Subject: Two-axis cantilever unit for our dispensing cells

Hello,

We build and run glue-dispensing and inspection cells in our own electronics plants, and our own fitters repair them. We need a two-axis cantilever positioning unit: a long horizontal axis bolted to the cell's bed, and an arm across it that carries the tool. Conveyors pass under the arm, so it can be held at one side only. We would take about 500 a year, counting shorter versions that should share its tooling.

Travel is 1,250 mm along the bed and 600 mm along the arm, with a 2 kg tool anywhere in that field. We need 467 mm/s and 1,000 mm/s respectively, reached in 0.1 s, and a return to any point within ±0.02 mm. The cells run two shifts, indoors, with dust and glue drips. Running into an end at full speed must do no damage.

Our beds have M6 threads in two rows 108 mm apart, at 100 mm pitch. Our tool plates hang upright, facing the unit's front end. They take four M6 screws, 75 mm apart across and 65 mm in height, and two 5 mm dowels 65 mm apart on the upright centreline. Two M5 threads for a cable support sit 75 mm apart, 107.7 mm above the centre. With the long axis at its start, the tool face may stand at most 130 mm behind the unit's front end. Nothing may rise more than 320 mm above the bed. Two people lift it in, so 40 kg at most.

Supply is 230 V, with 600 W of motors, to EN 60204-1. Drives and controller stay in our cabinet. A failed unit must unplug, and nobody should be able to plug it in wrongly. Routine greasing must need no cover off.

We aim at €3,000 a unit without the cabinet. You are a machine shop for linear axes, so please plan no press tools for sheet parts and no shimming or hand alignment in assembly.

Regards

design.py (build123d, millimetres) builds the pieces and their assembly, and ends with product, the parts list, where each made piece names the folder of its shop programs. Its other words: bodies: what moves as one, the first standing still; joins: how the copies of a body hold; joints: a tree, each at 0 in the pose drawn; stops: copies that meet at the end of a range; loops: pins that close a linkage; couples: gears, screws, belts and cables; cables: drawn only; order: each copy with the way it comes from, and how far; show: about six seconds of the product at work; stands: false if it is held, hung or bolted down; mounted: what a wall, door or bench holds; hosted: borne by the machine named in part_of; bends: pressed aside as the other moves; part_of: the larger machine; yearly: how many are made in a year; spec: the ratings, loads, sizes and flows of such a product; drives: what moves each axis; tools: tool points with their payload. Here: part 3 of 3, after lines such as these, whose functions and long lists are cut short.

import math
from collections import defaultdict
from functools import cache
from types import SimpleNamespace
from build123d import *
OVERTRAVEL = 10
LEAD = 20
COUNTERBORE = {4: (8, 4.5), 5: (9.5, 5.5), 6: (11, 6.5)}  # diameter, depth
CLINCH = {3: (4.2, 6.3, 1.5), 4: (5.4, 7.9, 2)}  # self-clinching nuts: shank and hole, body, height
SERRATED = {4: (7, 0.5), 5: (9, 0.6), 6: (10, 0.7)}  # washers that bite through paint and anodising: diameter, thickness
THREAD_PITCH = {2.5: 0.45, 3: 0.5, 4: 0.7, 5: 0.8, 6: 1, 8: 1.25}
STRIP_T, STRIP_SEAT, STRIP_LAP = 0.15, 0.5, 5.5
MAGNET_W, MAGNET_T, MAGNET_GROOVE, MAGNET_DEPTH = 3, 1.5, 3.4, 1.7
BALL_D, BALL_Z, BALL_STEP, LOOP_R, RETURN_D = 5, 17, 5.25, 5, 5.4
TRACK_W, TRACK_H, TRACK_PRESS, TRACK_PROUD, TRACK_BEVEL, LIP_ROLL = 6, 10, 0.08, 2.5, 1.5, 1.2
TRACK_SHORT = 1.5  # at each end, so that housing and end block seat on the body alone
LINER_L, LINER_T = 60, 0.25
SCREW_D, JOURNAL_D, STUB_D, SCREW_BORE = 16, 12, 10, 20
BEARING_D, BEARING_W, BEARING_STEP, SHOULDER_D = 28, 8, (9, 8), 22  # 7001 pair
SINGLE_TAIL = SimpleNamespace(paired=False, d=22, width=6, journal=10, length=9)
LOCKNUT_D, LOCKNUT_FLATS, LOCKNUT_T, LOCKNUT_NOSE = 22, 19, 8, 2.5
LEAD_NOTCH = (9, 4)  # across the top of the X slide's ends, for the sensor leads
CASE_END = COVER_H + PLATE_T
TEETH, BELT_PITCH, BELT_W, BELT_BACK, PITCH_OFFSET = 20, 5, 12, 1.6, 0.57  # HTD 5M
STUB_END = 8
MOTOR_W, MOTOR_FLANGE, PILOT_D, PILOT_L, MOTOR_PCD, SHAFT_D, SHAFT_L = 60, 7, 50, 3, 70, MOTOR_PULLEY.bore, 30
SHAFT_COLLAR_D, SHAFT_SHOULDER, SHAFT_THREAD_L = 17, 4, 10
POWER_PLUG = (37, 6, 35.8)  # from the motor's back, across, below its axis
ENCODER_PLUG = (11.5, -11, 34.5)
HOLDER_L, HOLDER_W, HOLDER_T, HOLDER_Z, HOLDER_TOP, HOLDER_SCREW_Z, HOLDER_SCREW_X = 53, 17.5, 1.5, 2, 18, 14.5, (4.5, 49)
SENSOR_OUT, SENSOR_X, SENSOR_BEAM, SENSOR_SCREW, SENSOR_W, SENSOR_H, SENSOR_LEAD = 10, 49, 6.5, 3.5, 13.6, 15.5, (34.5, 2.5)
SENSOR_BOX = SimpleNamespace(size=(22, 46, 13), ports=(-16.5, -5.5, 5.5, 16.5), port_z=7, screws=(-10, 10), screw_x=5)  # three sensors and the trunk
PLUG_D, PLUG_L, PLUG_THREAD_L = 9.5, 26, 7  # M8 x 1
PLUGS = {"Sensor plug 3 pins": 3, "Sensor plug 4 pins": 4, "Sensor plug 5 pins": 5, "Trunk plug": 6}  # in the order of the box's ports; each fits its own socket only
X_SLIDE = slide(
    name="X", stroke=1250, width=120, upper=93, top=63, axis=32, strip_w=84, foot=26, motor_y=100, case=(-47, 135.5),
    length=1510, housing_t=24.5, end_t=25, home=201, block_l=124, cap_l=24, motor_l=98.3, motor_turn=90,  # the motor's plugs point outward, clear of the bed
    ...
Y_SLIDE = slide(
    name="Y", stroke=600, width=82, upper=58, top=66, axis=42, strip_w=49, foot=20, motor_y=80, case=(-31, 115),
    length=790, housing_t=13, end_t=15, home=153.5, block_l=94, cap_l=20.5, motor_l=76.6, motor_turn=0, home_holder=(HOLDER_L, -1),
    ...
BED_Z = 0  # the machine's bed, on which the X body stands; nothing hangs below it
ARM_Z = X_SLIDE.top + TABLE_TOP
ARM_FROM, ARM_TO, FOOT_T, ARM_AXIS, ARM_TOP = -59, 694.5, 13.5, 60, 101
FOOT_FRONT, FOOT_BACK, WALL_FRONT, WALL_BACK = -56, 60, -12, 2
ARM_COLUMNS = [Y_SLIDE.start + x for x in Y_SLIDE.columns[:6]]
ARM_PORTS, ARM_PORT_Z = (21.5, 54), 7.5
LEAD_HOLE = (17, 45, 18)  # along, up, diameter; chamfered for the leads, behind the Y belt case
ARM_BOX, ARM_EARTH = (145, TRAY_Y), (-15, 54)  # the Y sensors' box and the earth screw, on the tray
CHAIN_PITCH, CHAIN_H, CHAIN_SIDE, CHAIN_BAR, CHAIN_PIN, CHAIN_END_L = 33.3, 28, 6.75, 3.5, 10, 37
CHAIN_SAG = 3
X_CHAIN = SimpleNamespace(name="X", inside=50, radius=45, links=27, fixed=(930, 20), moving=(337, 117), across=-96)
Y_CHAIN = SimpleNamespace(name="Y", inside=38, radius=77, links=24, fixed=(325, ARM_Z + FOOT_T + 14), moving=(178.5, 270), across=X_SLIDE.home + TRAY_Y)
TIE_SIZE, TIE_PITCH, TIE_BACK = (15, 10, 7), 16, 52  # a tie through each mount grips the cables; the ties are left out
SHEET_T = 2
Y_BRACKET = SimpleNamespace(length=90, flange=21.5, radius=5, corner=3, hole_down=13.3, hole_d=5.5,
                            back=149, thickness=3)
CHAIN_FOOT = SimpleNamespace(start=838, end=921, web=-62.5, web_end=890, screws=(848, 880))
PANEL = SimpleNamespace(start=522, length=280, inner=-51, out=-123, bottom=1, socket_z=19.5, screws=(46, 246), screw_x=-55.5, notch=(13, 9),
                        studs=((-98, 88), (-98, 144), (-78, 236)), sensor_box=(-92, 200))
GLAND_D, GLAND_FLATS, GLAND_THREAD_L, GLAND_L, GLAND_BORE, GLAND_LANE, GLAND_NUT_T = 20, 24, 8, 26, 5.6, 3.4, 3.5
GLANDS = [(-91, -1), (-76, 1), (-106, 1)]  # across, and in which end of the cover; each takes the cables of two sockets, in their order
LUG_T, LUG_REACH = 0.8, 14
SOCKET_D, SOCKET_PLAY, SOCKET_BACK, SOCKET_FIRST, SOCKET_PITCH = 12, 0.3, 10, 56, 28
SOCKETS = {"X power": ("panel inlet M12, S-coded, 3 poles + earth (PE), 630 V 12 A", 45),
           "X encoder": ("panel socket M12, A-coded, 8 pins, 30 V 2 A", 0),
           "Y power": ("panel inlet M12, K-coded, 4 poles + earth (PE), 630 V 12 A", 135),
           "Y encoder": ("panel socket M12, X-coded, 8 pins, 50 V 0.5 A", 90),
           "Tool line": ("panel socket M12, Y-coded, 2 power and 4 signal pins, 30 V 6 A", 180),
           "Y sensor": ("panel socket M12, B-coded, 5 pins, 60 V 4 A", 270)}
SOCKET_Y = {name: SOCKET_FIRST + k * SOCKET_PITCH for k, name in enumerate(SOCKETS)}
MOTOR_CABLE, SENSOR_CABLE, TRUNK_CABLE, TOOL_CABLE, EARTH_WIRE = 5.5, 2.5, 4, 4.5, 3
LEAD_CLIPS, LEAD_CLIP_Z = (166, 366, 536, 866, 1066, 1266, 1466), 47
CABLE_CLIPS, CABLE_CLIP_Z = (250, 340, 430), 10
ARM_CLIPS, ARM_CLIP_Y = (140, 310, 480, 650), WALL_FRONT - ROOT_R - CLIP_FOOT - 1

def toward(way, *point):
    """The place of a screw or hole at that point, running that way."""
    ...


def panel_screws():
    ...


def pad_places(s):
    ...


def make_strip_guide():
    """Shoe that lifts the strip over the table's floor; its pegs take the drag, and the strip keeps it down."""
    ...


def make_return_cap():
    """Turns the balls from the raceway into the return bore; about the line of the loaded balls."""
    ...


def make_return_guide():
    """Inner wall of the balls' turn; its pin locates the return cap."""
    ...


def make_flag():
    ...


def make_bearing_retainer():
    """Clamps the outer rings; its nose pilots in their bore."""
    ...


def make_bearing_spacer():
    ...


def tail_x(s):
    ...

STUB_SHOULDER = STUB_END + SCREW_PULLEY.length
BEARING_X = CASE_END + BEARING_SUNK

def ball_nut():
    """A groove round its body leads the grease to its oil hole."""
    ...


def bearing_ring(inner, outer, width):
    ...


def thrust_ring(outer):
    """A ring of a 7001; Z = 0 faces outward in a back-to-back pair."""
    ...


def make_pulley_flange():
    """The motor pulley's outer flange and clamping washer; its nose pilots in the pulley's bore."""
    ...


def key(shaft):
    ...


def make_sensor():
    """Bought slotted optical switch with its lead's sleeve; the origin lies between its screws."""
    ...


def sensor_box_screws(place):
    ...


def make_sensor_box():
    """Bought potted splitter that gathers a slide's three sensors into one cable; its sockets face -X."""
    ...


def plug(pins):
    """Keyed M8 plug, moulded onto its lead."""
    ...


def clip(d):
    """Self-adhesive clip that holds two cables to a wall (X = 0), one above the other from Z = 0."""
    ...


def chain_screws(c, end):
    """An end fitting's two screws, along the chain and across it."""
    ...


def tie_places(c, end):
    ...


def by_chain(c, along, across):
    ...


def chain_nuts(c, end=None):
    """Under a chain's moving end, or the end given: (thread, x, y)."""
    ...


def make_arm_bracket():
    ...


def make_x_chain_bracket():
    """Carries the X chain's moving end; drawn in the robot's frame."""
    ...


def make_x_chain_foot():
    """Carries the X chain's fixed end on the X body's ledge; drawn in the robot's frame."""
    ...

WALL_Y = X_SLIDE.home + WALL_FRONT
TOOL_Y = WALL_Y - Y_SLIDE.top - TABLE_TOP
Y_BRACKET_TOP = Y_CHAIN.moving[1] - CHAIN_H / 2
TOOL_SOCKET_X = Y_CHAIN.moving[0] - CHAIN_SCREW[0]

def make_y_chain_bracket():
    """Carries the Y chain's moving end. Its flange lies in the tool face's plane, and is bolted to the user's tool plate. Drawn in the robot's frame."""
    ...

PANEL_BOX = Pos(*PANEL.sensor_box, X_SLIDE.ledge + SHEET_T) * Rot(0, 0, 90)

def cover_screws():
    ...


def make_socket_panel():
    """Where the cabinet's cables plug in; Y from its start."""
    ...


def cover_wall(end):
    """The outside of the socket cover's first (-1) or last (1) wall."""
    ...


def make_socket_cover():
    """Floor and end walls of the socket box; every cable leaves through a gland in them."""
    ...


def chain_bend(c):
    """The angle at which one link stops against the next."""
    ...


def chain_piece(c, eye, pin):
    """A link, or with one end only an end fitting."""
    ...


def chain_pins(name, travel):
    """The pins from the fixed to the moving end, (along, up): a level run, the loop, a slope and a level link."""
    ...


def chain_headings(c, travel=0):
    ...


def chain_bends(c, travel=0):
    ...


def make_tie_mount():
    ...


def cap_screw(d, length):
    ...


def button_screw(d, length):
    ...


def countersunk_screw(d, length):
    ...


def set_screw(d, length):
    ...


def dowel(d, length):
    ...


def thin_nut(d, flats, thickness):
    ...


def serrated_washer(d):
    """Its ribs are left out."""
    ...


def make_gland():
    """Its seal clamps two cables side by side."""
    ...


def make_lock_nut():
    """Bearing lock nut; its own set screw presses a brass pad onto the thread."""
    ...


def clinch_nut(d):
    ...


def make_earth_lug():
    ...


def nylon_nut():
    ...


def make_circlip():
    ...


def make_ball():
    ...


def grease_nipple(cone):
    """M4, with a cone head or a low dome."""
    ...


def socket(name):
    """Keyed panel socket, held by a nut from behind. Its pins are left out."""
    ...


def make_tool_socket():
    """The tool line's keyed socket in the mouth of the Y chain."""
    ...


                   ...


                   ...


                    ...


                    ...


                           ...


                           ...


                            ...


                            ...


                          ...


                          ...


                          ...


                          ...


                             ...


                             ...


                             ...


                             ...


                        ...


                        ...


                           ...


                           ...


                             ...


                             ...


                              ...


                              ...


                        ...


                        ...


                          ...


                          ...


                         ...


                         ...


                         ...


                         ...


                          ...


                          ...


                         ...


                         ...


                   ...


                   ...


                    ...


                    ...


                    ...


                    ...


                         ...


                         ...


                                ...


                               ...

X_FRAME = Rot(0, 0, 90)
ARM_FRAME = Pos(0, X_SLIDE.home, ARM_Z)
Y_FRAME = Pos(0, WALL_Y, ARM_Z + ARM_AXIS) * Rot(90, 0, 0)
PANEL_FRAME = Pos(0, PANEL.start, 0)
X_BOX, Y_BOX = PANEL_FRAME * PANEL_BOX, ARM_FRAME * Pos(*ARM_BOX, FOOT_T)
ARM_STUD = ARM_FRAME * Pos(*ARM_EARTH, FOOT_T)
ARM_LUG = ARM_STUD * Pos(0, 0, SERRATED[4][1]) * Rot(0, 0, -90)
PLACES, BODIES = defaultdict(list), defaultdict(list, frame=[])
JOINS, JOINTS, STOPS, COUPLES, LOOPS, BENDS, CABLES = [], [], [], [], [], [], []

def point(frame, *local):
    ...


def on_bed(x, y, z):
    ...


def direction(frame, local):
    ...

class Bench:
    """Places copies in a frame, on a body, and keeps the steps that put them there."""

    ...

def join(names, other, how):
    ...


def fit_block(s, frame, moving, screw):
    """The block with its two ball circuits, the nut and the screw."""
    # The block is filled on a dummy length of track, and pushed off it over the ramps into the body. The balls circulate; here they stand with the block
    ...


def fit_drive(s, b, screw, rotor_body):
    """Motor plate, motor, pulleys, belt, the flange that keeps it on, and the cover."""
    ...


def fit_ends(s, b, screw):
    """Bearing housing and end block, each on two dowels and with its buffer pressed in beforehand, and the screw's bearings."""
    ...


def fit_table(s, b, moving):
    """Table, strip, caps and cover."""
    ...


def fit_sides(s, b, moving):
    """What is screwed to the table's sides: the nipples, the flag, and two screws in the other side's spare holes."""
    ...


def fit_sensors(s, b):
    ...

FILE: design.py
def fit_slide(s, frame, fixed, moving):
    n, b = s.name, Bench(frame, fixed)
    screw, rotor_body = f"{n} screw", f"{n} rotor"
    base = b.put(b.place(f"{n} body", Pos(s.start, 0, 0)))[0]
    for side in (-1, 1):
        rail = b.place(f"{n} track", Pos(s.start + TRACK_SHORT, side * s.ball_y, BALL_Z) * Rot(90 - 90 * side, 0, 0))
        join(b.put(rail, path=[(0, -2 * side * TRACK_W, 0), (0, 0, s.top)]), base, "crimp")
    magnets = [Pos(s.start, side * s.magnet_y, s.top - STRIP_SEAT - MAGNET_DEPTH) for side in (-1, 1)]
    join(b.put(b.place(f"{n} magnet strip", *magnets), "+z", 10), base, "glue")
    b.group(f"{n} block", fit_block(s, frame, moving, screw), "-x", s.end)
    fit_ends(s, b, screw)
    fit_table(s, b, moving)
    fit_sensors(s, b)
    fit_sides(s, b, moving)
    fit_drive(s, b, screw, rotor_body)
    along = direction(frame, "+x")
    JOINTS.append({"name": n, "type": "slide", "on": fixed, "moves": moving, "at": point(frame, s.home, 0, BALL_Z), "axis": along, "range": [-OVERTRAVEL, s.stroke + OVERTRAVEL]})
    JOINTS.append({"name": screw, "type": "hinge", "on": fixed, "moves": screw, "at": point(frame, BEARING_X + BEARING_W, 0, s.axis), "axis": along})
    JOINTS.append({"name": rotor_body, "type": "hinge", "on": fixed, "moves": rotor_body, "at": point(frame, CASE_END + 20, s.motor_y, s.axis), "axis": along})
    COUPLES.insert(0, {"follows": screw, "drive": n, "ratio": -360 / LEAD, "between": [f"{n} ball screw-1", f"{n} ball nut-1"], "unit": True})
    return b


def chain_frame(c):
    return Pos(c.across, 0, 0) * Rot(0, 0, 90) if c is X_CHAIN else Pos(0, c.across, 0)


def link_name(c, k):
    return f"{c.name} link {k + 1}"


def fit_chain(c, bench, fixed, moving):
    b, pins = Bench(chain_frame(c), fixed), chain_pins(c.name, 0)
    names = b.place(f"{c.name} chain fixed end", Pos(c.fixed[0] - CHAIN_END_L, 0, c.fixed[1]))
    across = direction(b.frame, "-y")
    for k, ((x, z), heading, bend) in enumerate(zip(pins, chain_headings(c), chain_bends(c))):
        names += b.place(f"{c.name} chain link", Pos(x, 0, z) * Rot(0, -heading, 0), body=link_name(c, k))
        JOINTS.append({"name": link_name(c, k), "type": "hinge", "on": link_name(c, k - 1) if k else fixed, "moves": link_name(c, k), "at": point(b.frame, x, 0, z),
                       "axis": across, "range": [round(-CHAIN_SAG - bend, 2), round(chain_bend(c) - bend, 2)], "limp": True})
    names += b.place(f"{c.name} chain moving end", Pos(c.moving[0], 0, c.moving[1]) * Rot(0, 180, 0), body=moving)
    LOOPS.append({"between": [link_name(c, c.links - 1), moving], "at": point(b.frame, c.moving[0], 0, c.moving[1]), "axis": across})
    # The chain comes joined, and is laid in whole with its cables inside
    bench.steps += [{"put": [name], "in_place": "opened"} for name in names]


def fit_chain_end(c, b, end, body, lengths=(10, 10)):
    """An end fitting's screws and its three tie mounts."""
    z = end[1] - CHAIN_H / 2
    b.put(b.place("Tie mount", *[Pos(*by_chain(c, *p), z) * Rot(0, 0, 90 * (c is X_CHAIN)) for p in tie_places(c, end)], body=body), "+z", 20)
    b.screws(f"Countersunk screw M4x{lengths[0]}", "-z", [(*by_chain(c, *p), z + CHAIN_BAR - 0.12) for p in chain_screws(c, end)], body)
    b.screws(f"Button screw M3x{lengths[1]}", "-z", [(*by_chain(c, *p), z + 4) for p in tie_places(c, end)], body)


def fit_chain_bracket(c, r, body, thickness, side):
    b = Bench(r.frame, body)
    bracket = b.put(b.place(f"{c.name} chain bracket", Pos()))[0]
    for d, x, y in chain_nuts(c):
        join(b.put(b.place(f"Clinch nut M{d}", toward("+z", x, y, c.moving[1] - CHAIN_H / 2 - thickness)), "-z", 10), bracket, "press")
    r.group(f"{c.name} chain bracket", b, side, 40)


def fit_chain_foot(r):
    b = Bench(r.frame, "frame")
    foot = b.put(b.place("X chain foot", Pos()))[0]
    for d, x, y in chain_nuts(X_CHAIN, X_CHAIN.fixed):
        join(b.put(b.place(f"Clinch nut M{d}", toward("+z", x, y, X_CHAIN.fixed[1] - CHAIN_H / 2 - SHEET_T)), "-z", 10), foot, "press")
    r.group("X chain foot", b, "+z", 70)
    r.screws("Cap screw M4x10", "-z", [(PANEL.screw_x, y, X_SLIDE.ledge + SHEET_T) for y in CHAIN_FOOT.screws], "frame")


def fit_sensor_box(b, place, body):
    b.put(b.place("Sensor box", place, body=body), "+z", 20)
    b.screws("Cap screw M3x20", "-z", [(x, y, place.position.Z + SENSOR_BOX.size[2]) for x, y in sensor_box_screws(place)], body)


def fit_plugs(place, body, pieces):
    b = Bench(place, body)
    for piece, y in zip(pieces, SENSOR_BOX.ports):
        b.screws(piece, "+x", [(-SENSOR_BOX.size[0] / 2, y, SENSOR_BOX.port_z)], travel=15)
    return b.steps


def fit_socket_box():
    """Panel with its sockets and earth studs, the cover with its glands, and on top the X sensors' box."""
    p, c, under, top = Bench(PANEL_FRAME, "frame"), Bench(PANEL_FRAME, "frame"), X_SLIDE.ledge, X_SLIDE.ledge + SHEET_T
    panel = p.put(p.place("Socket panel", Pos()))[0]
    join(p.put(p.place("Clinch nut M3", *[toward("+z", x, y, under) for x, y in sensor_box_screws(PANEL_BOX)]), "-z", 10), panel, "press")
    for name, y in SOCKET_Y.items():
        p.screws(f"{name} socket", "+x", [(PANEL.out, y, PANEL.socket_z)], travel=20)
        p.screws("Nut M12x1", "-x", [(PANEL.out + SHEET_T, y, PANEL.socket_z)], travel=20)
    *inside, outside = PANEL.studs
    p.put(p.place("Earth lug", Pos(*outside, top) * Rot(0, 0, 180)), "+z", 15)
    p.screws("Cap screw M4x10", "-z", [*[(*stud, top) for stud in inside], (*outside, top + LUG_T)])
    p.put(p.place("Earth lug", *[Pos(*stud, under) * Rot(0, 180, 0) for stud in inside]), "-z", 15)
    p.screws("Nylon nut M4", "+z", [*[(*stud, under - LUG_T) for stud in inside], (*outside, under)], travel=15)
    cover = c.put(c.place("Socket cover", Pos()))[0]
    join(c.put(c.place("Clinch nut M4", *[toward("+z", x, y, under - SHEET_T) for x, y in cover_screws()]), "-z", 10), cover, "press")
    for x, end in GLANDS:
        inward, outward = ("-y", "+y") if end > 0 else ("+y", "-y")
        c.screws("Cable gland", inward, [(x, cover_wall(end), PANEL.socket_z)], travel=30)
        c.screws("Gland nut", outward, [(x, cover_wall(end) - end * SHEET_T, PANEL.socket_z)], travel=20)
    p.group("socket cover", c, "-z", 50)
    p.screws("Button screw M4x8", "-z", [(x, y, top) for x, y in cover_screws()])
    fit_sensor_box(p, PANEL_BOX, "frame")
    return p


def fit_robot():
    r = Bench(Pos(), "arm")
    r.steps += fit_slide(X_SLIDE, X_FRAME, "frame", "arm").steps
    for piece, wall, places, z in (("Lead clip", X_SLIDE.upper, LEAD_CLIPS, LEAD_CLIP_Z), ("Cable clip", X_SLIDE.width, CABLE_CLIPS, CABLE_CLIP_Z)):
        join(r.put(r.place(piece, *[Pos(-wall / 2, y, z) for y in places], body="frame"), "-x", 20), "X body-1", "glue")
    r.group("socket box", fit_socket_box(), "+z", 70)
    r.screws("Cap screw M4x10", "-z", [(PANEL.screw_x, y, X_SLIDE.ledge + SHEET_T) for y in panel_screws()], "frame")
    fit_chain_foot(r)
    r.steps += fit_plugs(X_BOX, "frame", list(PLUGS)[:3])

    pads = [(x, X_SLIDE.home + y) for y, x in pad_places(X_SLIDE)]
    join(r.put(r.place("Dowel 6x16", *[Pos(x, y, ARM_Z - 7) for x, y in pads if y == X_SLIDE.home]), "+z", 30), "X carriage table-1", "press")
    r.put(r.place("Arm bracket", ARM_FRAME), "+z", 30)
    r.screws("Cap screw M6x20", "-z", [(x, y, ARM_Z + FOOT_T - COUNTERBORE[6][1]) for x, y in pads if y != X_SLIDE.home])
    join(r.put(r.place("Dowel 5x16", *[toward("+y", x, WALL_Y + 9, ARM_Z + ARM_AXIS) for x in ARM_COLUMNS[:2]]), "-y", 30), "Arm bracket-1", "press")
    clips = [ARM_FRAME * Plane((x, ARM_CLIP_Y, FOOT_T), x_dir=(0, 0, -1), z_dir=(0, -1, 0)).location for x in ARM_CLIPS]
    join(r.put(r.place("Lead clip", *clips), "+z", 20), "Arm bracket-1", "glue")
    r.group("Y slide", fit_slide(Y_SLIDE, Y_FRAME, "arm", "carriage"), "-y", 120)
    back = X_SLIDE.home + WALL_BACK - COUNTERBORE[6][1]
    r.bonding_screws("Cap screw M6x20", 6, "-y", [(x, back, ARM_Z + ARM_AXIS + k * Y_SLIDE.hole_y) for x in ARM_COLUMNS for k in (-1, 1)], 80)
    fit_sensor_box(r, Y_BOX, "arm")
    r.steps += fit_plugs(Y_BOX, "arm", list(PLUGS))
    r.put(r.place("Serrated washer M4", ARM_STUD), "+z", 15)
    r.put(r.place("Earth lug", ARM_LUG), "+z", 15)
    r.put(r.place("Button screw M4x8", ARM_LUG * Pos(0, 0, LUG_T)), "+z", 20)

    fit_chain_bracket(X_CHAIN, r, "arm", SHEET_T, "-x")
    r.screws("Cap screw M5x12", "+x", [(ARM_FROM - SHEET_T, X_SLIDE.home + y, ARM_Z + ARM_PORT_Z) for y in ARM_PORTS], travel=90)
    fit_chain_bracket(Y_CHAIN, r, "carriage", Y_BRACKET.thickness, "+z")
    r.screws("Tool plate screw", "-y", [(Y_SLIDE.home + k * Y_SLIDE.pad_x, TOOL_Y + Y_BRACKET.thickness, Y_BRACKET_TOP - Y_BRACKET.hole_down) for k in (-1, 1)], "carriage", 11)
    fit_chain(X_CHAIN, r, "frame", "arm")
    fit_chain_end(X_CHAIN, r, X_CHAIN.fixed, "frame", (8, 8))
    fit_chain_end(X_CHAIN, r, X_CHAIN.moving, "arm", (8, 8))
    fit_chain(Y_CHAIN, r, "arm", "carriage")
    fit_chain_end(Y_CHAIN, r, Y_CHAIN.fixed, "arm")
    fit_chain_end(Y_CHAIN, r, Y_CHAIN.moving, "carriage")
    r.put(r.place("Tool socket", Pos(TOOL_SOCKET_X, Y_CHAIN.across, Y_BRACKET_TOP + CHAIN_BAR), body="carriage"), path=[(0, 0, 5), (-50, 0, 0)])
    r.screws("Cap screw M3x12", "+z", [(TOOL_SOCKET_X, Y_CHAIN.across, Y_BRACKET_TOP - Y_BRACKET.thickness)], "carriage", 20)
    return r.steps


# ---------------------------------------------------------------------------------------------------------------------
# Cables
# ---------------------------------------------------------------------------------------------------------------------
LANES = {"Y sensor": (-114, 218), "Tool line": (-108, 226), "Y encoder": (-99, 234), "Y power": (-93, 241),
         "earth": (-80, X_SLIDE.home + ARM_EARTH[1])}  # across the X chain, and where each turns onto the arm
LUG_MIDDLE = 1.7


def route(body, d, *corners):
    """A cable's points along straight runs with bends of a little over three diameters."""
    corners = [Vector(*c) for c in corners]
    ways = [(b - a).normalized() for a, b in zip(corners, corners[1:])]
    stations = [(corners[0], ways[0])]
    for corner, before, after in zip(corners[1:], ways, ways[1:]):
        reach = 3.25 * d * math.tan(math.radians(before.get_angle(after) / 2))
        stations += [(corner - before * reach, before), (corner + after * reach, after)]
    stations.append((corners[-1], ways[-1]))
    return [[body, [round(v, 2) for v in p], [round(v, 4) for v in w]] for p, w in stations]


def through_chain(c, across):
    frame, pins, offset = chain_frame(c), chain_pins(c.name, 0), (c.across - across if c is X_CHAIN else across - c.across)
    return [[link_name(c, k), point(frame, (a[0] + b[0]) / 2, offset, (a[1] + b[1]) / 2), direction(frame, ((b[0] - a[0]) / CHAIN_PITCH, 0, (b[1] - a[1]) / CHAIN_PITCH))]
            for k, (a, b) in enumerate(zip(pins, pins[1:]))]


def from_socket(name, swing=None):
    """From a socket's back, round by way of swing, and out through its gland."""
    k = list(SOCKETS).index(name)
    (x, end), y, z = GLANDS[k // 2], PANEL.start + SOCKET_Y[name], PANEL.socket_z
    lane, wall = x + end * (1 - 2 * (k % 2)) * GLAND_LANE, PANEL.start + cover_wall(end)
    inside = [(swing, y, z), (lane, wall - end * 2 * GLAND_THREAD_L, z)] if swing else [(lane, y, z)]
    return [(PANEL.out + SOCKET_BACK, y, z), *inside, (lane, wall + end * (GLAND_L + 8), z)]


def onto_arm(name, d, start):
    """From the socket box through the X chain and over its tie mounts, to the turn onto the arm."""
    (x, y), mouth = LANES[name], X_CHAIN.fixed[0] - CHAIN_END_L
    low, tie_z = (end[1] - CHAIN_H / 2 + TIE_SIZE[2] + d / 2 for end in (X_CHAIN.fixed, X_CHAIN.moving))
    base = route("frame", d, *start, (x, mouth - 28, low), (x, mouth + 15, low))
    return base + through_chain(X_CHAIN, x), [(x, X_CHAIN.moving[0] - 25, tie_z), (x, y, tie_z)], y, tie_z


def port_end(box, k, beyond=0):
    """Where a lead leaves its plug on a sensor box, or so far beyond."""
    return point(box, -SENSOR_BOX.size[0] / 2 - PLUG_L - beyond, SENSOR_BOX.ports[k], SENSOR_BOX.port_z)


def lead_end(s, frame, k, beyond=0):
    """Where a sensor's lead leaves its sleeve, or so far beyond."""
    x, way = s.holders[k]
    return point(frame, x + way * (SENSOR_X - SENSOR_LEAD[0] - beyond), -s.flag_y, s.ledge + HOLDER_Z + HOLDER_T + SENSOR_LEAD[1])


def plug_end(s, frame, plug, offset):
    return point(frame * Pos(CASE_END, s.motor_y, s.axis) * Rot(s.motor_turn, 0, 0), s.motor_l - plug[0] + offset, plug[1], -plug[2])


def cable(d, through):
    finish = {SENSOR_CABLE: "#c9c9c0 rubber", EARTH_WIRE: "green plastic"}.get(d, "dark grey rubber")
    CABLES.append({"d": d, "finish": finish, "through": [[on, on_bed(*at), way] for on, at, way in through]})


def lay_earth_wires():
    """Each power inlet's earth to its stud, and the panel's third stud to the arm."""
    d, (*inside, outside) = EARTH_WIRE, [(x, PANEL.start + y) for x, y in PANEL.studs]
    for name, (x, y) in zip(("X power", "Y power"), inside):
        inlet, z = (PANEL.out + SOCKET_BACK, PANEL.start + SOCKET_Y[name], PANEL.socket_z + 4.4), X_SLIDE.ledge - LUG_MIDDLE
        cable(d, route("frame", d, inlet, (x - 4, *inlet[1:]), (x, y - LUG_REACH - 8, z), (x, y - LUG_REACH, z)))
    (x, y), z = outside, X_SLIDE.ledge + SHEET_T + LUG_MIDDLE
    base, arm, turn, high = onto_arm("earth", d, [(x, y + LUG_REACH, z), (x, PANEL.start + PANEL.length + 12, z)])
    cable(d, base + route("arm", d, *arm, (ARM_FROM, turn, high), point(ARM_LUG, 0, -LUG_REACH - 10, LUG_MIDDLE), point(ARM_LUG, 0, -LUG_REACH, LUG_MIDDLE)))


def lay_x_cables():
    """The motor's cables along the body's side; the sensors' leads over the nearer end and along the wall, clear of the mounting screws."""
    s, d = X_SLIDE, MOTOR_CABLE
    for name, plug, offset, k in (("X power", POWER_PLUG, 4, 1), ("X encoder", ENCODER_PLUG, 7, 0)):
        tip, x, z = plug_end(s, X_FRAME, plug, offset), -s.width / 2 - d / 2 - 0.1, CABLE_CLIP_Z + (k + 0.5) * (d + 0.1)
        cable(d, route("frame", d, *from_socket(name), (x, CABLE_CLIPS[-1] + 28 - 12 * k, z), (x, CABLE_CLIPS[0] - 28 + 12 * k, z), (tip[0], 160, tip[2]), tip))
    d, notch, turn = SENSOR_CABLE, s.top - LEAD_NOTCH[1] + 1.5, s.upper / 2 + 10
    wall = -s.upper / 2 - d / 2
    for k, port, lane, out, y, leave in ((0, 1, 0, 62, s.start - 4.5, 112), (1, 2, 1, 66, s.start - 8.5, 104), (2, 0, 0, 62, s.end + 6.5, 148)):
        way, z, tip = -s.holders[k][1], LEAD_CLIP_Z + (lane + 0.5) * (d + 0.1), lead_end(s, X_FRAME, k)
        cable(d, route("frame", d, tip, lead_end(s, X_FRAME, k, 4), (out, tip[1] + way * 18, tip[2]), (out, y - way * 42, tip[2]), (out, y - way * 16, notch), (out, y, notch),
                       (-turn - 4 * lane, y, notch), (-turn - 4 * lane, y - way * (14 + 10 * lane), notch), (wall, y - way * (36 + 12 * lane), z), (wall, PANEL.start + leave, z),
                       port_end(X_BOX, port, 15 + 8 * lane), port_end(X_BOX, port)))

def lay_y_cables():
    """The sensors' leads along the ledge and through the arm's wall to their box; its trunk, the motor's cables and the tool line through the X chain."""
    s, d, under, hole_z = Y_SLIDE, SENSOR_CABLE, ARM_Z + FOOT_T + 3, ARM_Z + LEAD_HOLE[1]
    for k in range(3):
        x, y, tip, behind = LEAD_HOLE[0] - 4 + 4 * k, WALL_Y - 10 + 3 * k, lead_end(s, Y_FRAME, k), X_SLIDE.home + WALL_BACK + 17 - 4 * k
        beyond = lead_end(s, Y_FRAME, k, 32)[0]
        lane = (X_SLIDE.home + ARM_CLIP_Y - (2.5 - k) * (d + 0.1), ARM_Z + FOOT_T + d / 2) if k else (y, under)
        to_clips = [(ARM_CLIPS[0] - 60, y, under), (ARM_CLIPS[0] - 20, *lane)] if k else []
        last = [*to_clips, (beyond if k == 1 else beyond - 18, *lane), (beyond, tip[1], under)]
        cable(d, route("arm", d, port_end(Y_BOX, 2 - k), port_end(Y_BOX, 2 - k, 15), (55, behind, hole_z - 18), (x, behind, hole_z), (x, WALL_Y - 6.5, hole_z), (x, y, under),
                       *last, lead_end(s, Y_FRAME, k, 8), tip))
    d = TRUNK_CABLE
    base, arm, y, z = onto_arm("Y sensor", d, from_socket("Y sensor", -95.5))
    cable(d, base + route("arm", d, *arm, (ARM_FROM, y, z), (-20, y, under), port_end(Y_BOX, 3, 40), port_end(Y_BOX, 3)))
    for name, plug, offset, x in (("Y encoder", ENCODER_PLUG, -7, 8), ("Y power", POWER_PLUG, -4, 18)):
        base, arm, y, z = onto_arm(name, MOTOR_CABLE, from_socket(name))
        tip = plug_end(s, Y_FRAME, plug, offset)
        cable(MOTOR_CABLE, base + route("arm", MOTOR_CABLE, *arm, (x, y, z), (x, y, tip[2]), (x, tip[1], tip[2]), tip))
    c, d = Y_CHAIN, TOOL_CABLE
    base, arm, y, z = onto_arm("Tool line", d, from_socket("Tool line", -85))
    tie_z, over = c.fixed[1] - CHAIN_H / 2 + TIE_SIZE[2] + 2.5, Y_BOX.position.Z + SENSOR_BOX.size[2] + 3
    cable(d, base + route("arm", d, *arm, (ARM_BOX[0] - 60, y, z), (ARM_BOX[0] - 20, c.across, over), (ARM_BOX[0] + 20, c.across, over), (c.fixed[0] - 90, c.across, tie_z),
                          (c.fixed[0] - 20, c.across, tie_z)) + through_chain(c, c.across) + [["carriage", [TOOL_SOCKET_X + 9, c.across, c.moving[1]], [-1, 0, 0]]])


# ---------------------------------------------------------------------------------------------------------------------
# ---------------------------------------------------------------------------------------------------------------------
SHOW_TICK = 0.1
SHOW_PATH = [(400, 600, 1.3), (400, 80, 0.8), (800, 80, 1.3), (800, 600, 0.8), (1250, 300, 1.5), (1250, 300, 0.3)]  # X, Y, seconds


def show():
    steps, before = [], (0, 0)
    for *goal, seconds in SHOW_PATH:
        ticks = round(seconds / SHOW_TICK)
        for k in range(1, ticks + 1):
            t = k / ticks
            move = {axis: round(a + (b - a) * t * t * (3 - 2 * t), 1) for axis, a, b in zip("XY", before, goal)}
            for c in (X_CHAIN, Y_CHAIN):
                move.update({link_name(c, i): round(b - a, 4) for i, (a, b) in enumerate(zip(chain_bends(c), chain_bends(c, move[c.name])))})
            steps.append({"move": move, "seconds": SHOW_TICK, "steady": True})
        before = goal
    return steps


ORDER = fit_robot()
lay_earth_wires()
lay_x_cables()
lay_y_cables()


def copies(piece, shape):
    return [Pos(0, 0, BED_Z) * place * shape for place in PLACES[piece]]


if __name__ == "__main__":
    assembly = Compound(children=[
        *copies("X body", make_x_body()),  # X body
        *copies("X track", make_x_track()),  # X track
        *copies("X magnet strip", make_x_magnet_strip()),  # X magnet strip
        *copies("X carriage block", make_x_carriage_block()),  # X carriage block
        *copies("X retaining wire", make_x_retaining_wire()),  # X retaining wire
        *copies("X ball nut", ball_nut()),  # X ball nut
        *copies("X ball screw", make_x_ball_screw()),  # X ball screw
        *copies("X near buffer", make_x_near_buffer()),  # X near buffer
        *copies("X far buffer", make_x_far_buffer()),  # X far buffer
        *copies("X bearing housing", make_x_bearing_housing()),  # X bearing housing
        *copies("X end block", make_x_end_block()),  # X end block
        *copies("X carriage table", make_x_carriage_table()),  # X carriage table
        *copies("X sealing strip", make_x_sealing_strip()),  # X sealing strip
        *copies("X strip clamp", make_x_strip_clamp()),  # X strip clamp
        *copies("X carriage cap", make_x_carriage_cap()),  # X carriage cap
        *copies("X top cover", make_x_top_cover()),  # X top cover
        *copies("X strip liner", make_x_strip_liner()),  # X strip liner
        *copies("X motor plate", make_x_motor_plate()),  # X motor plate
        *copies("X motor", make_x_motor()),  # X motor
        *copies("X rotor", make_x_rotor()),  # X rotor
        *copies("X belt", make_x_belt()),  # X belt
        *copies("X belt cover", make_x_belt_cover()),  # X belt cover
        *copies("X chain bracket", make_x_chain_bracket()),  # X chain bracket
        *copies("X chain foot", make_x_chain_foot()),  # X chain foot
        *copies("X chain fixed end", chain_piece(X_CHAIN, eye=False, pin=True)),  # X chain fixed end
        *copies("X chain link", chain_piece(X_CHAIN, eye=True, pin=True)),  # X chain link
        *copies("X chain moving end", chain_piece(X_CHAIN, eye=True, pin=False)),  # X chain moving end
        *copies("Y body", make_y_body()),  # Y body
        *copies("Y track", make_y_track()),  # Y track
        *copies("Y magnet strip", make_y_magnet_strip()),  # Y magnet strip
        *copies("Y carriage block", make_y_carriage_block()),  # Y carriage block
        *copies("Y retaining wire", make_y_retaining_wire()),  # Y retaining wire
        *copies("Y ball nut", ball_nut()),  # Y ball nut
        *copies("Y ball screw", make_y_ball_screw()),  # Y ball screw
        *copies("Y near buffer", make_y_near_buffer()),  # Y near buffer
        *copies("Y far buffer", make_y_far_buffer()),  # Y far buffer
        *copies("Y bearing housing", make_y_bearing_housing()),  # Y bearing housing
        *copies("Y end block", make_y_end_block()),  # Y end block
        *copies("Y carriage table", make_y_carriage_table()),  # Y carriage table
        *copies("Y sealing strip", make_y_sealing_strip()),  # Y sealing strip
        *copies("Y strip clamp", make_y_strip_clamp()),  # Y strip clamp
        *copies("Y carriage cap", make_y_carriage_cap()),  # Y carriage cap
        *copies("Y top cover", make_y_top_cover()),  # Y top cover
        *copies("Y strip liner", make_y_strip_liner()),  # Y strip liner
        *copies("Y motor plate", make_y_motor_plate()),  # Y motor plate
        *copies("Y motor", make_y_motor()),  # Y motor
        *copies("Y rotor", make_y_rotor()),  # Y rotor
        *copies("Y belt", make_y_belt()),  # Y belt
        *copies("Y belt cover", make_y_belt_cover()),  # Y belt cover
        *copies("Y chain bracket", make_y_chain_bracket()),  # Y chain bracket
        *copies("Y chain fixed end", chain_piece(Y_CHAIN, eye=False, pin=True)),  # Y chain fixed end
        *copies("Y chain link", chain_piece(Y_CHAIN, eye=True, pin=True)),  # Y chain link
        *copies("Y chain moving end", chain_piece(Y_CHAIN, eye=True, pin=False)),  # Y chain moving end
        *copies("Return guide", make_return_guide()),  # Return guide
        *copies("Ball", make_ball()),  # Ball
        *copies("Return cap", make_return_cap()),  # Return cap
        *copies("Thrust bearing outer ring", thrust_ring(outer=True)),  # Thrust bearing outer ring
        *copies("Thrust bearing inner ring", thrust_ring(outer=False)),  # Thrust bearing inner ring
        *copies("Bearing retainer", make_bearing_retainer()),  # Bearing retainer
        *copies("Bearing spacer", make_bearing_spacer()),  # Bearing spacer
        *copies("Tail bearing outer ring", bearing_ring(13.9, SINGLE_TAIL.d, SINGLE_TAIL.width)),  # Tail bearing outer ring
        *copies("Tail bearing inner ring", bearing_ring(SINGLE_TAIL.journal, 13.8, SINGLE_TAIL.width)),  # Tail bearing inner ring
        *copies("Circlip", make_circlip()),  # Circlip
        *copies("Strip guide", make_strip_guide()),  # Strip guide
        *copies("Sensor holder right", make_sensor_holder_right()),  # Sensor holder right
        *copies("Sensor", make_sensor()),  # Sensor
        *copies("Sensor holder left", make_sensor_holder_left()),  # Sensor holder left
        *copies("Cone nipple", grease_nipple(True)),  # Cone nipple
        *copies("Flag", make_flag()),  # Flag
        *copies("Key 3x3x18", key(STUB_D)),  # Key 3x3x18
        *copies("Screw pulley", make_screw_pulley()),  # Screw pulley
        *copies("Pulley flange", make_pulley_flange()),  # Pulley flange
        *copies("Key 5x5x22", key(SHAFT_D)),  # Key 5x5x22
        *copies("Motor pulley", make_motor_pulley()),  # Motor pulley
        *copies("Socket panel", make_socket_panel()),  # Socket panel
        *copies("Socket cover", make_socket_cover()),  # Socket cover
        *copies("X power socket", socket("X power")),  # X power socket
        *copies("X encoder socket", socket("X encoder")),  # X encoder socket
        *copies("Y power socket", socket("Y power")),  # Y power socket
        *copies("Y encoder socket", socket("Y encoder")),  # Y encoder socket
        *copies("Tool line socket", socket("Tool line")),  # Tool line socket
        *copies("Y sensor socket", socket("Y sensor")),  # Y sensor socket
        *copies("Cable gland", make_gland()),  # Cable gland
        *copies("Gland nut", thin_nut(GLAND_D, GLAND_FLATS, GLAND_NUT_T)),  # Gland nut
        *copies("Sensor box", make_sensor_box()),  # Sensor box
        *copies("Sensor plug 3 pins", plug(3)),  # Sensor plug 3 pins
        *copies("Sensor plug 4 pins", plug(4)),  # Sensor plug 4 pins
        *copies("Sensor plug 5 pins", plug(5)),  # Sensor plug 5 pins
        *copies("Trunk plug", plug(6)),  # Trunk plug
        *copies("Lead clip", clip(SENSOR_CABLE)),  # Lead clip
        *copies("Cable clip", clip(MOTOR_CABLE)),  # Cable clip
        *copies("Arm bracket", make_arm_bracket()),  # Arm bracket
        *copies("Dome nipple", grease_nipple(False)),  # Dome nipple
        *copies("Tie mount", make_tie_mount()),  # Tie mount
        *copies("Tool socket", make_tool_socket()),  # Tool socket
        *copies("Button screw M3x10", button_screw(3, 10)),  # Button screw M3x10
        *copies("Button screw M3x5", button_screw(3, 5)),  # Button screw M3x5
        *copies("Button screw M4x8", button_screw(4, 8)),  # Button screw M4x8
        *copies("Cap screw M2.5x14", cap_screw(2.5, 14)),  # Cap screw M2.5x14
        *copies("Cap screw M3x25", cap_screw(3, 25)),  # Cap screw M3x25
        *copies("Cap screw M3x8", cap_screw(3, 8)),  # Cap screw M3x8
        *copies("Cap screw M4x10", cap_screw(4, 10)),  # Cap screw M4x10
        *copies("Cap screw M4x20", cap_screw(4, 20)),  # Cap screw M4x20
        *copies("Cap screw M5x12", cap_screw(5, 12)),  # Cap screw M5x12
        *copies("Cap screw M5x16", cap_screw(5, 16)),  # Cap screw M5x16
        *copies("Cap screw M5x20", cap_screw(5, 20)),  # Cap screw M5x20
        *copies("Cap screw M5x30", cap_screw(5, 30)),  # Cap screw M5x30
        *copies("Cap screw M6x20", cap_screw(6, 20)),  # Cap screw M6x20
        *copies("Countersunk screw M3x10", countersunk_screw(3, 10)),  # Countersunk screw M3x10
        *copies("Countersunk screw M3x8", countersunk_screw(3, 8)),  # Countersunk screw M3x8
        *copies("Countersunk screw M4x10", countersunk_screw(4, 10)),  # Countersunk screw M4x10
        *copies("Countersunk screw M5x12", countersunk_screw(5, 12)),  # Countersunk screw M5x12
        *copies("Dowel 4x10", dowel(4, 10)),  # Dowel 4x10
        *copies("Dowel 5x16", dowel(5, 16)),  # Dowel 5x16
        *copies("Dowel 6x16", dowel(6, 16)),  # Dowel 6x16
        *copies("Tool plate screw", button_screw(5, 10)),  # Tool plate screw
        *copies("Lock nut", make_lock_nut()),  # Lock nut
        *copies("Earth lug", make_earth_lug()),  # Earth lug
        *copies("Button screw M3x8", button_screw(3, 8)),  # Button screw M3x8
        *copies("Cap screw M3x6", cap_screw(3, 6)),  # Cap screw M3x6
        *copies("Cap screw M3x12", cap_screw(3, 12)),  # Cap screw M3x12
        *copies("Countersunk screw M4x8", countersunk_screw(4, 8)),  # Countersunk screw M4x8
        *copies("Clinch nut M3", clinch_nut(3)),  # Clinch nut M3
        *copies("Clinch nut M4", clinch_nut(4)),  # Clinch nut M4
        *copies("Nylon nut M4", nylon_nut()),  # Nylon nut M4
        *copies("Set screw M3x3", set_screw(3, 3)),  # Set screw M3x3
        *copies("Nut M12x1", thin_nut(SOCKET_D, 18, 6)),  # Nut M12x1
        *copies("Cap screw M3x20", cap_screw(3, 20)),  # Cap screw M3x20
        *copies("Serrated washer M4", serrated_washer(4)),  # Serrated washer M4
        *copies("Serrated washer M5", serrated_washer(5)),  # Serrated washer M5
        *copies("Serrated washer M6", serrated_washer(6)),  # Serrated washer M6
        *copies("Set screw M4x5", set_screw(4, 5)),  # Set screw M4x5
    ])


def made(folder, material, finish, **more):
    return {"folder": folder, "material": material, "finish": finish, **more}


def bought(name, material, finish, grams, **more):
    return {"bought": name, "material": material, "finish": finish, "grams": grams, **more}


def thread(male, d, start, end, pitch=None):
    return {"male": male, "d": d, "pitch": pitch or THREAD_PITCH[d], "from": start, "to": end}


ALUMINIUM, STAINLESS, IVORY = "#f6f6ea anodised aluminium", "#f0f0e6 stainless steel", "#f6f6ea plastic"


def slide_pieces(s, c, watts, motor_grams):
    n, f = s.name, s.name.lower()
    screw = f"ball screw 16 x 20 C7 with flange nut, ends machined, {tail_x(s) + s.tail.length - STUB_END:g} long"
    threads = [(STUB_SHOULDER, BEARING_X - 2), (tail_x(s) + s.tail.width + 2, tail_x(s) + s.tail.length)][:1 + s.tail.paired]
    servo = f"AC servo motor 200 V {watts} W 3000 rpm, 60 flange, 17-bit encoder"
    chain = f"cable chain {c.inside} x 21, pitch {CHAIN_PITCH}, bend radius {c.radius} at the pins, with end fittings"
    return {
        f"{n} body": made(f"{f}_body", "aluminium 6063-T6", ALUMINIUM, set=True),
        f"{n} track": made(f"{f}_track", "bearing steel 100Cr6", "steel"),
        f"{n} sealing strip": made(f"{f}_sealing_strip", "stainless spring steel 301", STAINLESS, flexible=True),
        f"{n} strip clamp": made(f"{f}_strip_clamp", "stainless steel 304", STAINLESS),
        f"{n} carriage block": made(f"{f}_carriage_block", "case-hardening steel 16MnCr5", "steel"),
        f"{n} carriage table": made(f"{f}_carriage_table", "aluminium 6061-T6", ALUMINIUM),
        f"{n} top cover": made(f"{f}_top_cover", "aluminium 6061-T6", ALUMINIUM),
        f"{n} carriage cap": made(f"{f}_carriage_cap", "acetal (POM)", "white plastic"),
        f"{n} retaining wire": made(f"{f}_retaining_wire", "stainless steel 304", STAINLESS),
        f"{n} bearing housing": made(f"{f}_bearing_housing", "aluminium 6061-T6", ALUMINIUM),
        f"{n} end block": made(f"{f}_end_block", "aluminium 6061-T6", ALUMINIUM),
        f"{n} near buffer": made(f"{f}_near_buffer", "TPU", "black rubber"),
        f"{n} far buffer": made(f"{f}_far_buffer", "TPU", "black rubber"),
        f"{n} motor plate": made(f"{f}_motor_plate", "aluminium 6061-T6", ALUMINIUM),
        f"{n} belt cover": made(f"{f}_belt_cover", "ABS", IVORY),
        f"{n} magnet strip": bought(f"flexible magnet strip {MAGNET_W} x {MAGNET_T} x {s.length}", "bonded ferrite", "black plastic", round(s.length * 0.016)),
        f"{n} strip liner": bought(f"self-adhesive nylon sliding tape {LINER_T} x {LINER_L}, {s.strip_w} long", "PA6", "white plastic", round(LINER_T * LINER_L * s.strip_w * 0.00114, 1)),
        f"{n} ball screw": bought(screw, "steel", "steel", round(tail_x(s) * 1.35), threads=[thread(True, JOURNAL_D, [a, 0, 0], [b, 0, 0], 1) for a, b in threads]),
        f"{n} ball nut": bought(screw, "steel", "steel", 230),
        f"{n} belt": bought(f"toothed belt HTD {2 * s.motor_y + TEETH * BELT_PITCH}-5M-{BELT_W}", "rubber CR", "black rubber", round(s.motor_y * 0.13)),
        f"{n} motor": bought(servo, "aluminium", "#464642 paint", motor_grams[0]),
        f"{n} rotor": bought(servo, "steel", "steel", motor_grams[1], threads=[thread(False, 5, [-SHAFT_L, 0, 0], [SHAFT_THREAD_L - SHAFT_L, 0, 0])]),
        **{f"{n} chain {part}": bought(chain, "PA6-GF30", IVORY, grams) for part, grams in (("link", 17), ("fixed end", 20), ("moving end", 20))},
    }


STANDARDS = {"Cap screw": "ISO4762", "Button screw": "ISO7380", "Countersunk screw": "ISO10642", "Set screw": "ISO4026", "Dowel": "ISO2338", "Nut": "ISO4035",
             "Nylon nut": "ISO10511"}
THRUST_BEARING = "angular contact ball bearing 7001, 12 x 28 x 8"

product = {
    "name": "XY cantilever robot 1250 x 600",
    "yearly": 500,  # the model in all its strokes, which share every tool
    "pieces": {
        **slide_pieces(X_SLIDE, X_CHAIN, 400, (1270, 130)),
        **slide_pieces(Y_SLIDE, Y_CHAIN, 200, (810, 100)),
        "Return cap": made("return_cap", "acetal (POM)", "white plastic"),
        "Return guide": made("return_guide", "acetal (POM)", "white plastic"),
        "Strip guide": made("strip_guide", "acetal (POM)", "white plastic"),
        "Bearing retainer": made("bearing_retainer", "steel C45", "blackened steel"),
        "Bearing spacer": made("bearing_spacer", "steel C45", "blackened steel"),
        "Screw pulley": made("screw_pulley", "aluminium 6061-T6", ALUMINIUM),
        "Motor pulley": made("motor_pulley", "aluminium 6061-T6", ALUMINIUM),
        "Pulley flange": made("pulley_flange", "aluminium 6061-T6", ALUMINIUM),
        "Flag": made("flag", "stainless steel 304", STAINLESS),
        "Sensor holder right": made("sensor_holder_right", "stainless steel 304", STAINLESS),
        "Sensor holder left": made("sensor_holder_left", "stainless steel 304", STAINLESS),
        "Arm bracket": made("arm_bracket", "aluminium 6063-T6", ALUMINIUM),
        "X chain bracket": made("x_chain_bracket", "stainless steel 304", STAINLESS),
        "X chain foot": made("x_chain_foot", "stainless steel 304", STAINLESS),
        "Y chain bracket": made("y_chain_bracket", "stainless steel 304", STAINLESS),
        "Socket panel": made("socket_panel", "stainless steel 304", STAINLESS),
        "Socket cover": made("socket_cover", "stainless steel 304", STAINLESS),
        "Ball": {"bought": f"BALL {BALL_D}"},  # grade G10, one gauge to a slide
        "Thrust bearing outer ring": bought(THRUST_BEARING, "bearing steel", "steel", 15),
        "Thrust bearing inner ring": bought(THRUST_BEARING, "bearing steel", "steel", 7),
        "Tail bearing outer ring": {"bought": "BEARING 6900"},
        "Tail bearing inner ring": {"bought": "BEARING 6900"},
        "Circlip": {"bought": "DIN6799 8"},
        "Key 3x3x18": bought("parallel key DIN 6885 A 3 x 3 x 18", "steel", "steel", 1.2),
        "Key 5x5x22": bought("parallel key DIN 6885 A 5 x 5 x 22", "steel", "steel", 4.1),
        "Cone nipple": bought("grease nipple M4, cone head", "brass", "nickel", 2, threads=[thread(True, 4, [0, 0, 0], [0, 0, -4.5])]),
        "Dome nipple": bought("grease nipple M4, low head", "brass", "nickel", 1, threads=[thread(True, 4, [0, 0, 0], [0, 0, -4.5])]),
        "Sensor": bought("slotted optical sensor 24 V 35 mA, 5 mm slot, with lead", "PBT-GF30", IVORY, 4),
        "Tie mount": bought("cable tie mount 15 x 10 x 7", "PA6", IVORY, 0.7),
        **{f"{name} socket": bought(kind, "brass", "nickel", 14, threads=[thread(True, SOCKET_D, [0, 0, 0], [0, 0, -SOCKET_BACK], 1)]) for name, (kind, _) in SOCKETS.items()},
        "Cable gland": bought("cable gland M20 x 1.5 with a seal for two cables of 4 to 5.5", "brass", "nickel", 30, threads=[thread(True, GLAND_D, [0, 0, 0], [0, 0, -GLAND_THREAD_L], 1.5)]),
        "Gland nut": bought("lock nut M20 x 1.5 for a cable gland", "brass", "nickel", 5, threads=[thread(False, GLAND_D, [0, 0, 0], [0, 0, GLAND_NUT_T], 1.5)]),
        "Sensor box": bought("sensor splitter made to order, 30 V 2 A, M8 sockets of 3, 4, 5 and 6 pins", "PBT-GF30", IVORY, 20,
                             threads=[thread(False, 8, *[[x - SENSOR_BOX.size[0] / 2, y, SENSOR_BOX.port_z] for x in (0, PLUG_THREAD_L + 2)], 1) for y in SENSOR_BOX.ports]),
        **{name: bought(f"plug M8, {pins} pins, 30 V 1.5 A, moulded onto its lead", "TPU", "black plastic", 4, threads=[thread(True, 8, [0, 0, 0], [0, 0, -PLUG_THREAD_L], 1)])
           for name, pins in PLUGS.items()},
        "Lead clip": bought(f"self-adhesive clip for two cables of {SENSOR_CABLE}", "PA6", IVORY, 0.4),
        "Cable clip": bought(f"self-adhesive clip for two cables of {MOTOR_CABLE}", "PA6", IVORY, 0.7),
        **{f"Serrated washer M{d}": bought(f"serrated safety washer M{d}, {outside} x {t}", "spring steel", "zinc steel", round((outside ** 2 - d ** 2) * t * 0.0058, 2))
           for d, (outside, t) in SERRATED.items()},
        "Tool socket": bought("keyed socket, 6 pins, 30 V 3 A, with brass M3 insert", "PA6", IVORY, 4, threads=[thread(False, 3, [0, 0, 0], [0, 0, 6.5])]),
        "Lock nut": bought("bearing lock nut M12 x 1 with set screw and brass pad", "steel", "blackened steel", 13, threads=[thread(False, JOURNAL_D, [0, 0, 0], [0, 0, LOCKNUT_T], 1)]),
        # The Y chain bracket goes along with the carriage through the user's tool plate, which is no part of the robot: these screws go into it
        "Tool plate screw": {"bought": "ISO7380 M5x10", "hosted": True},
        # The type made for stainless sheet: harder than the 304 that it is pressed into
        **{f"Clinch nut M{d}": {"bought": f"CLINCH M{d}", "material": "hardened stainless steel A286", "finish": "stainless steel"} for d in CLINCH},
        "Earth lug": bought("ring terminal M4 for 1.5 to 2.5 mm2", "copper", "tin", 1),
        **{name: {"bought": f"{STANDARDS[name.rpartition(' ')[0]]} {name.rpartition(' ')[2]}"} for name in PLACES if name.rpartition(" ")[0] in STANDARDS},
    },
    "bodies": dict(BODIES),
    # Dowels are m6 in H7 and clinch nuts are knurled; both are drawn at their holes' sizes. Screws without a nylon nut take thread locker
    "joins": JOINS,
    # X and Y run from buffer to buffer. The controller keeps to the strokes, and the limit switches trip 3.5 beyond them.
    "joints": [{**joint, "at": on_bed(*joint["at"])} for joint in JOINTS],
    "stops": STOPS,
    "couples": COUPLES,
    "loops": [{**loop, "at": on_bed(*loop["at"])} for loop in LOOPS],
    "bends": BENDS,
    # Thrust = 2 pi x torque x 0.85 / lead, rated from 1.27 N m on X and 0.64 on Y, peak from the 1.3 N m to which both drives are limited for their belts. X keeps to 1400 rpm, under 80% of its long screw's whirling speed.
    # Reaching full speed in 0.1 s with the payload takes about 170 N on X and 125 N on Y, with rotor, screw and friction.
    "drives": [{"joint": "X", "by": ["X motor-1", "X rotor-1"], "rated": 339, "peak": 347, "speed": 467, "brake": False},
               {"joint": "Y", "by": ["Y motor-1", "Y rotor-1"], "rated": 170, "peak": 347, "speed": 1000, "brake": False}],
    "tools": [{"on": "Y carriage table-1", "at": on_bed(Y_SLIDE.home, TOOL_Y, ARM_Z + ARM_AXIS), "payload_kg": 2}],
    # The drives, controller, 24 V supply and safety relay stand in a cabinet of their own; its cables plug into the socket box, each into a coding of its own.
    #   X drive, 3 x 200 V, 2.6 A (peak 2.7 A at the limit of 1.3 N m): socket "X power", 4 x 0.5 mm2 with earth, to the X motor
    #   Y drive, 3 x 200 V, 1.3 A (peak 2.6 A at the limit of 1.3 N m): socket "Y power", 4 x 0.5 mm2 with earth, through the X chain to the Y motor
    #   5 V 0.2 A from each drive, and its encoder input: sockets "X encoder" and "Y encoder", 3 shielded pairs, the latter through the X chain
    #   24 V 0.21 A from the cabinet, and six controller inputs: the two limits (normally closed) and the home switch (normally open) of each slide
    #   plug into its sensor box, 3 cores each. The cabinet plugs into the X box's fourth socket; the Y box's trunk, 5 cores, runs through the X chain to socket "Y sensor"
    #   24 V 2 A and four signals for the tool: socket "Tool line", 6 cores, through both chains to the tool socket
    #   A 10 A breaker feeds the drives, and each drive's electronic thermal relay guards its motor.
    #   Earth: each power inlet has a stud on the panel, and 2.5 mm2 run from a third through the X chain to the arm. Threads are plugged for anodising,
    #   and a serrated washer under one screw of each joint bonds motor, plate, housing and body, and the Y body to the arm. Each is tested to 0.1 ohm.
    #   The stop button and the guard's door switch open the safety relay: the drives brake to rest, and 0.2 s later it cuts their torque-off inputs.
    #   The robot works behind a guard. The axes are level: no brakes, no fans.
    "cables": CABLES,
    "order": ORDER,
    "show": show(),
    "stands": False,
    "part_of": "dispensing or pick-and-place machine",
    "mounted": ["X body-1"],  # on the machine's bed
    "spec": {"size": [1003, None, 284], "grams": 31000, "volts": 230, "watts": 600,
             "loads": [{"on": "Y carriage table-1", "newtons": 20, "way": [0, 0, -1]}]},
}
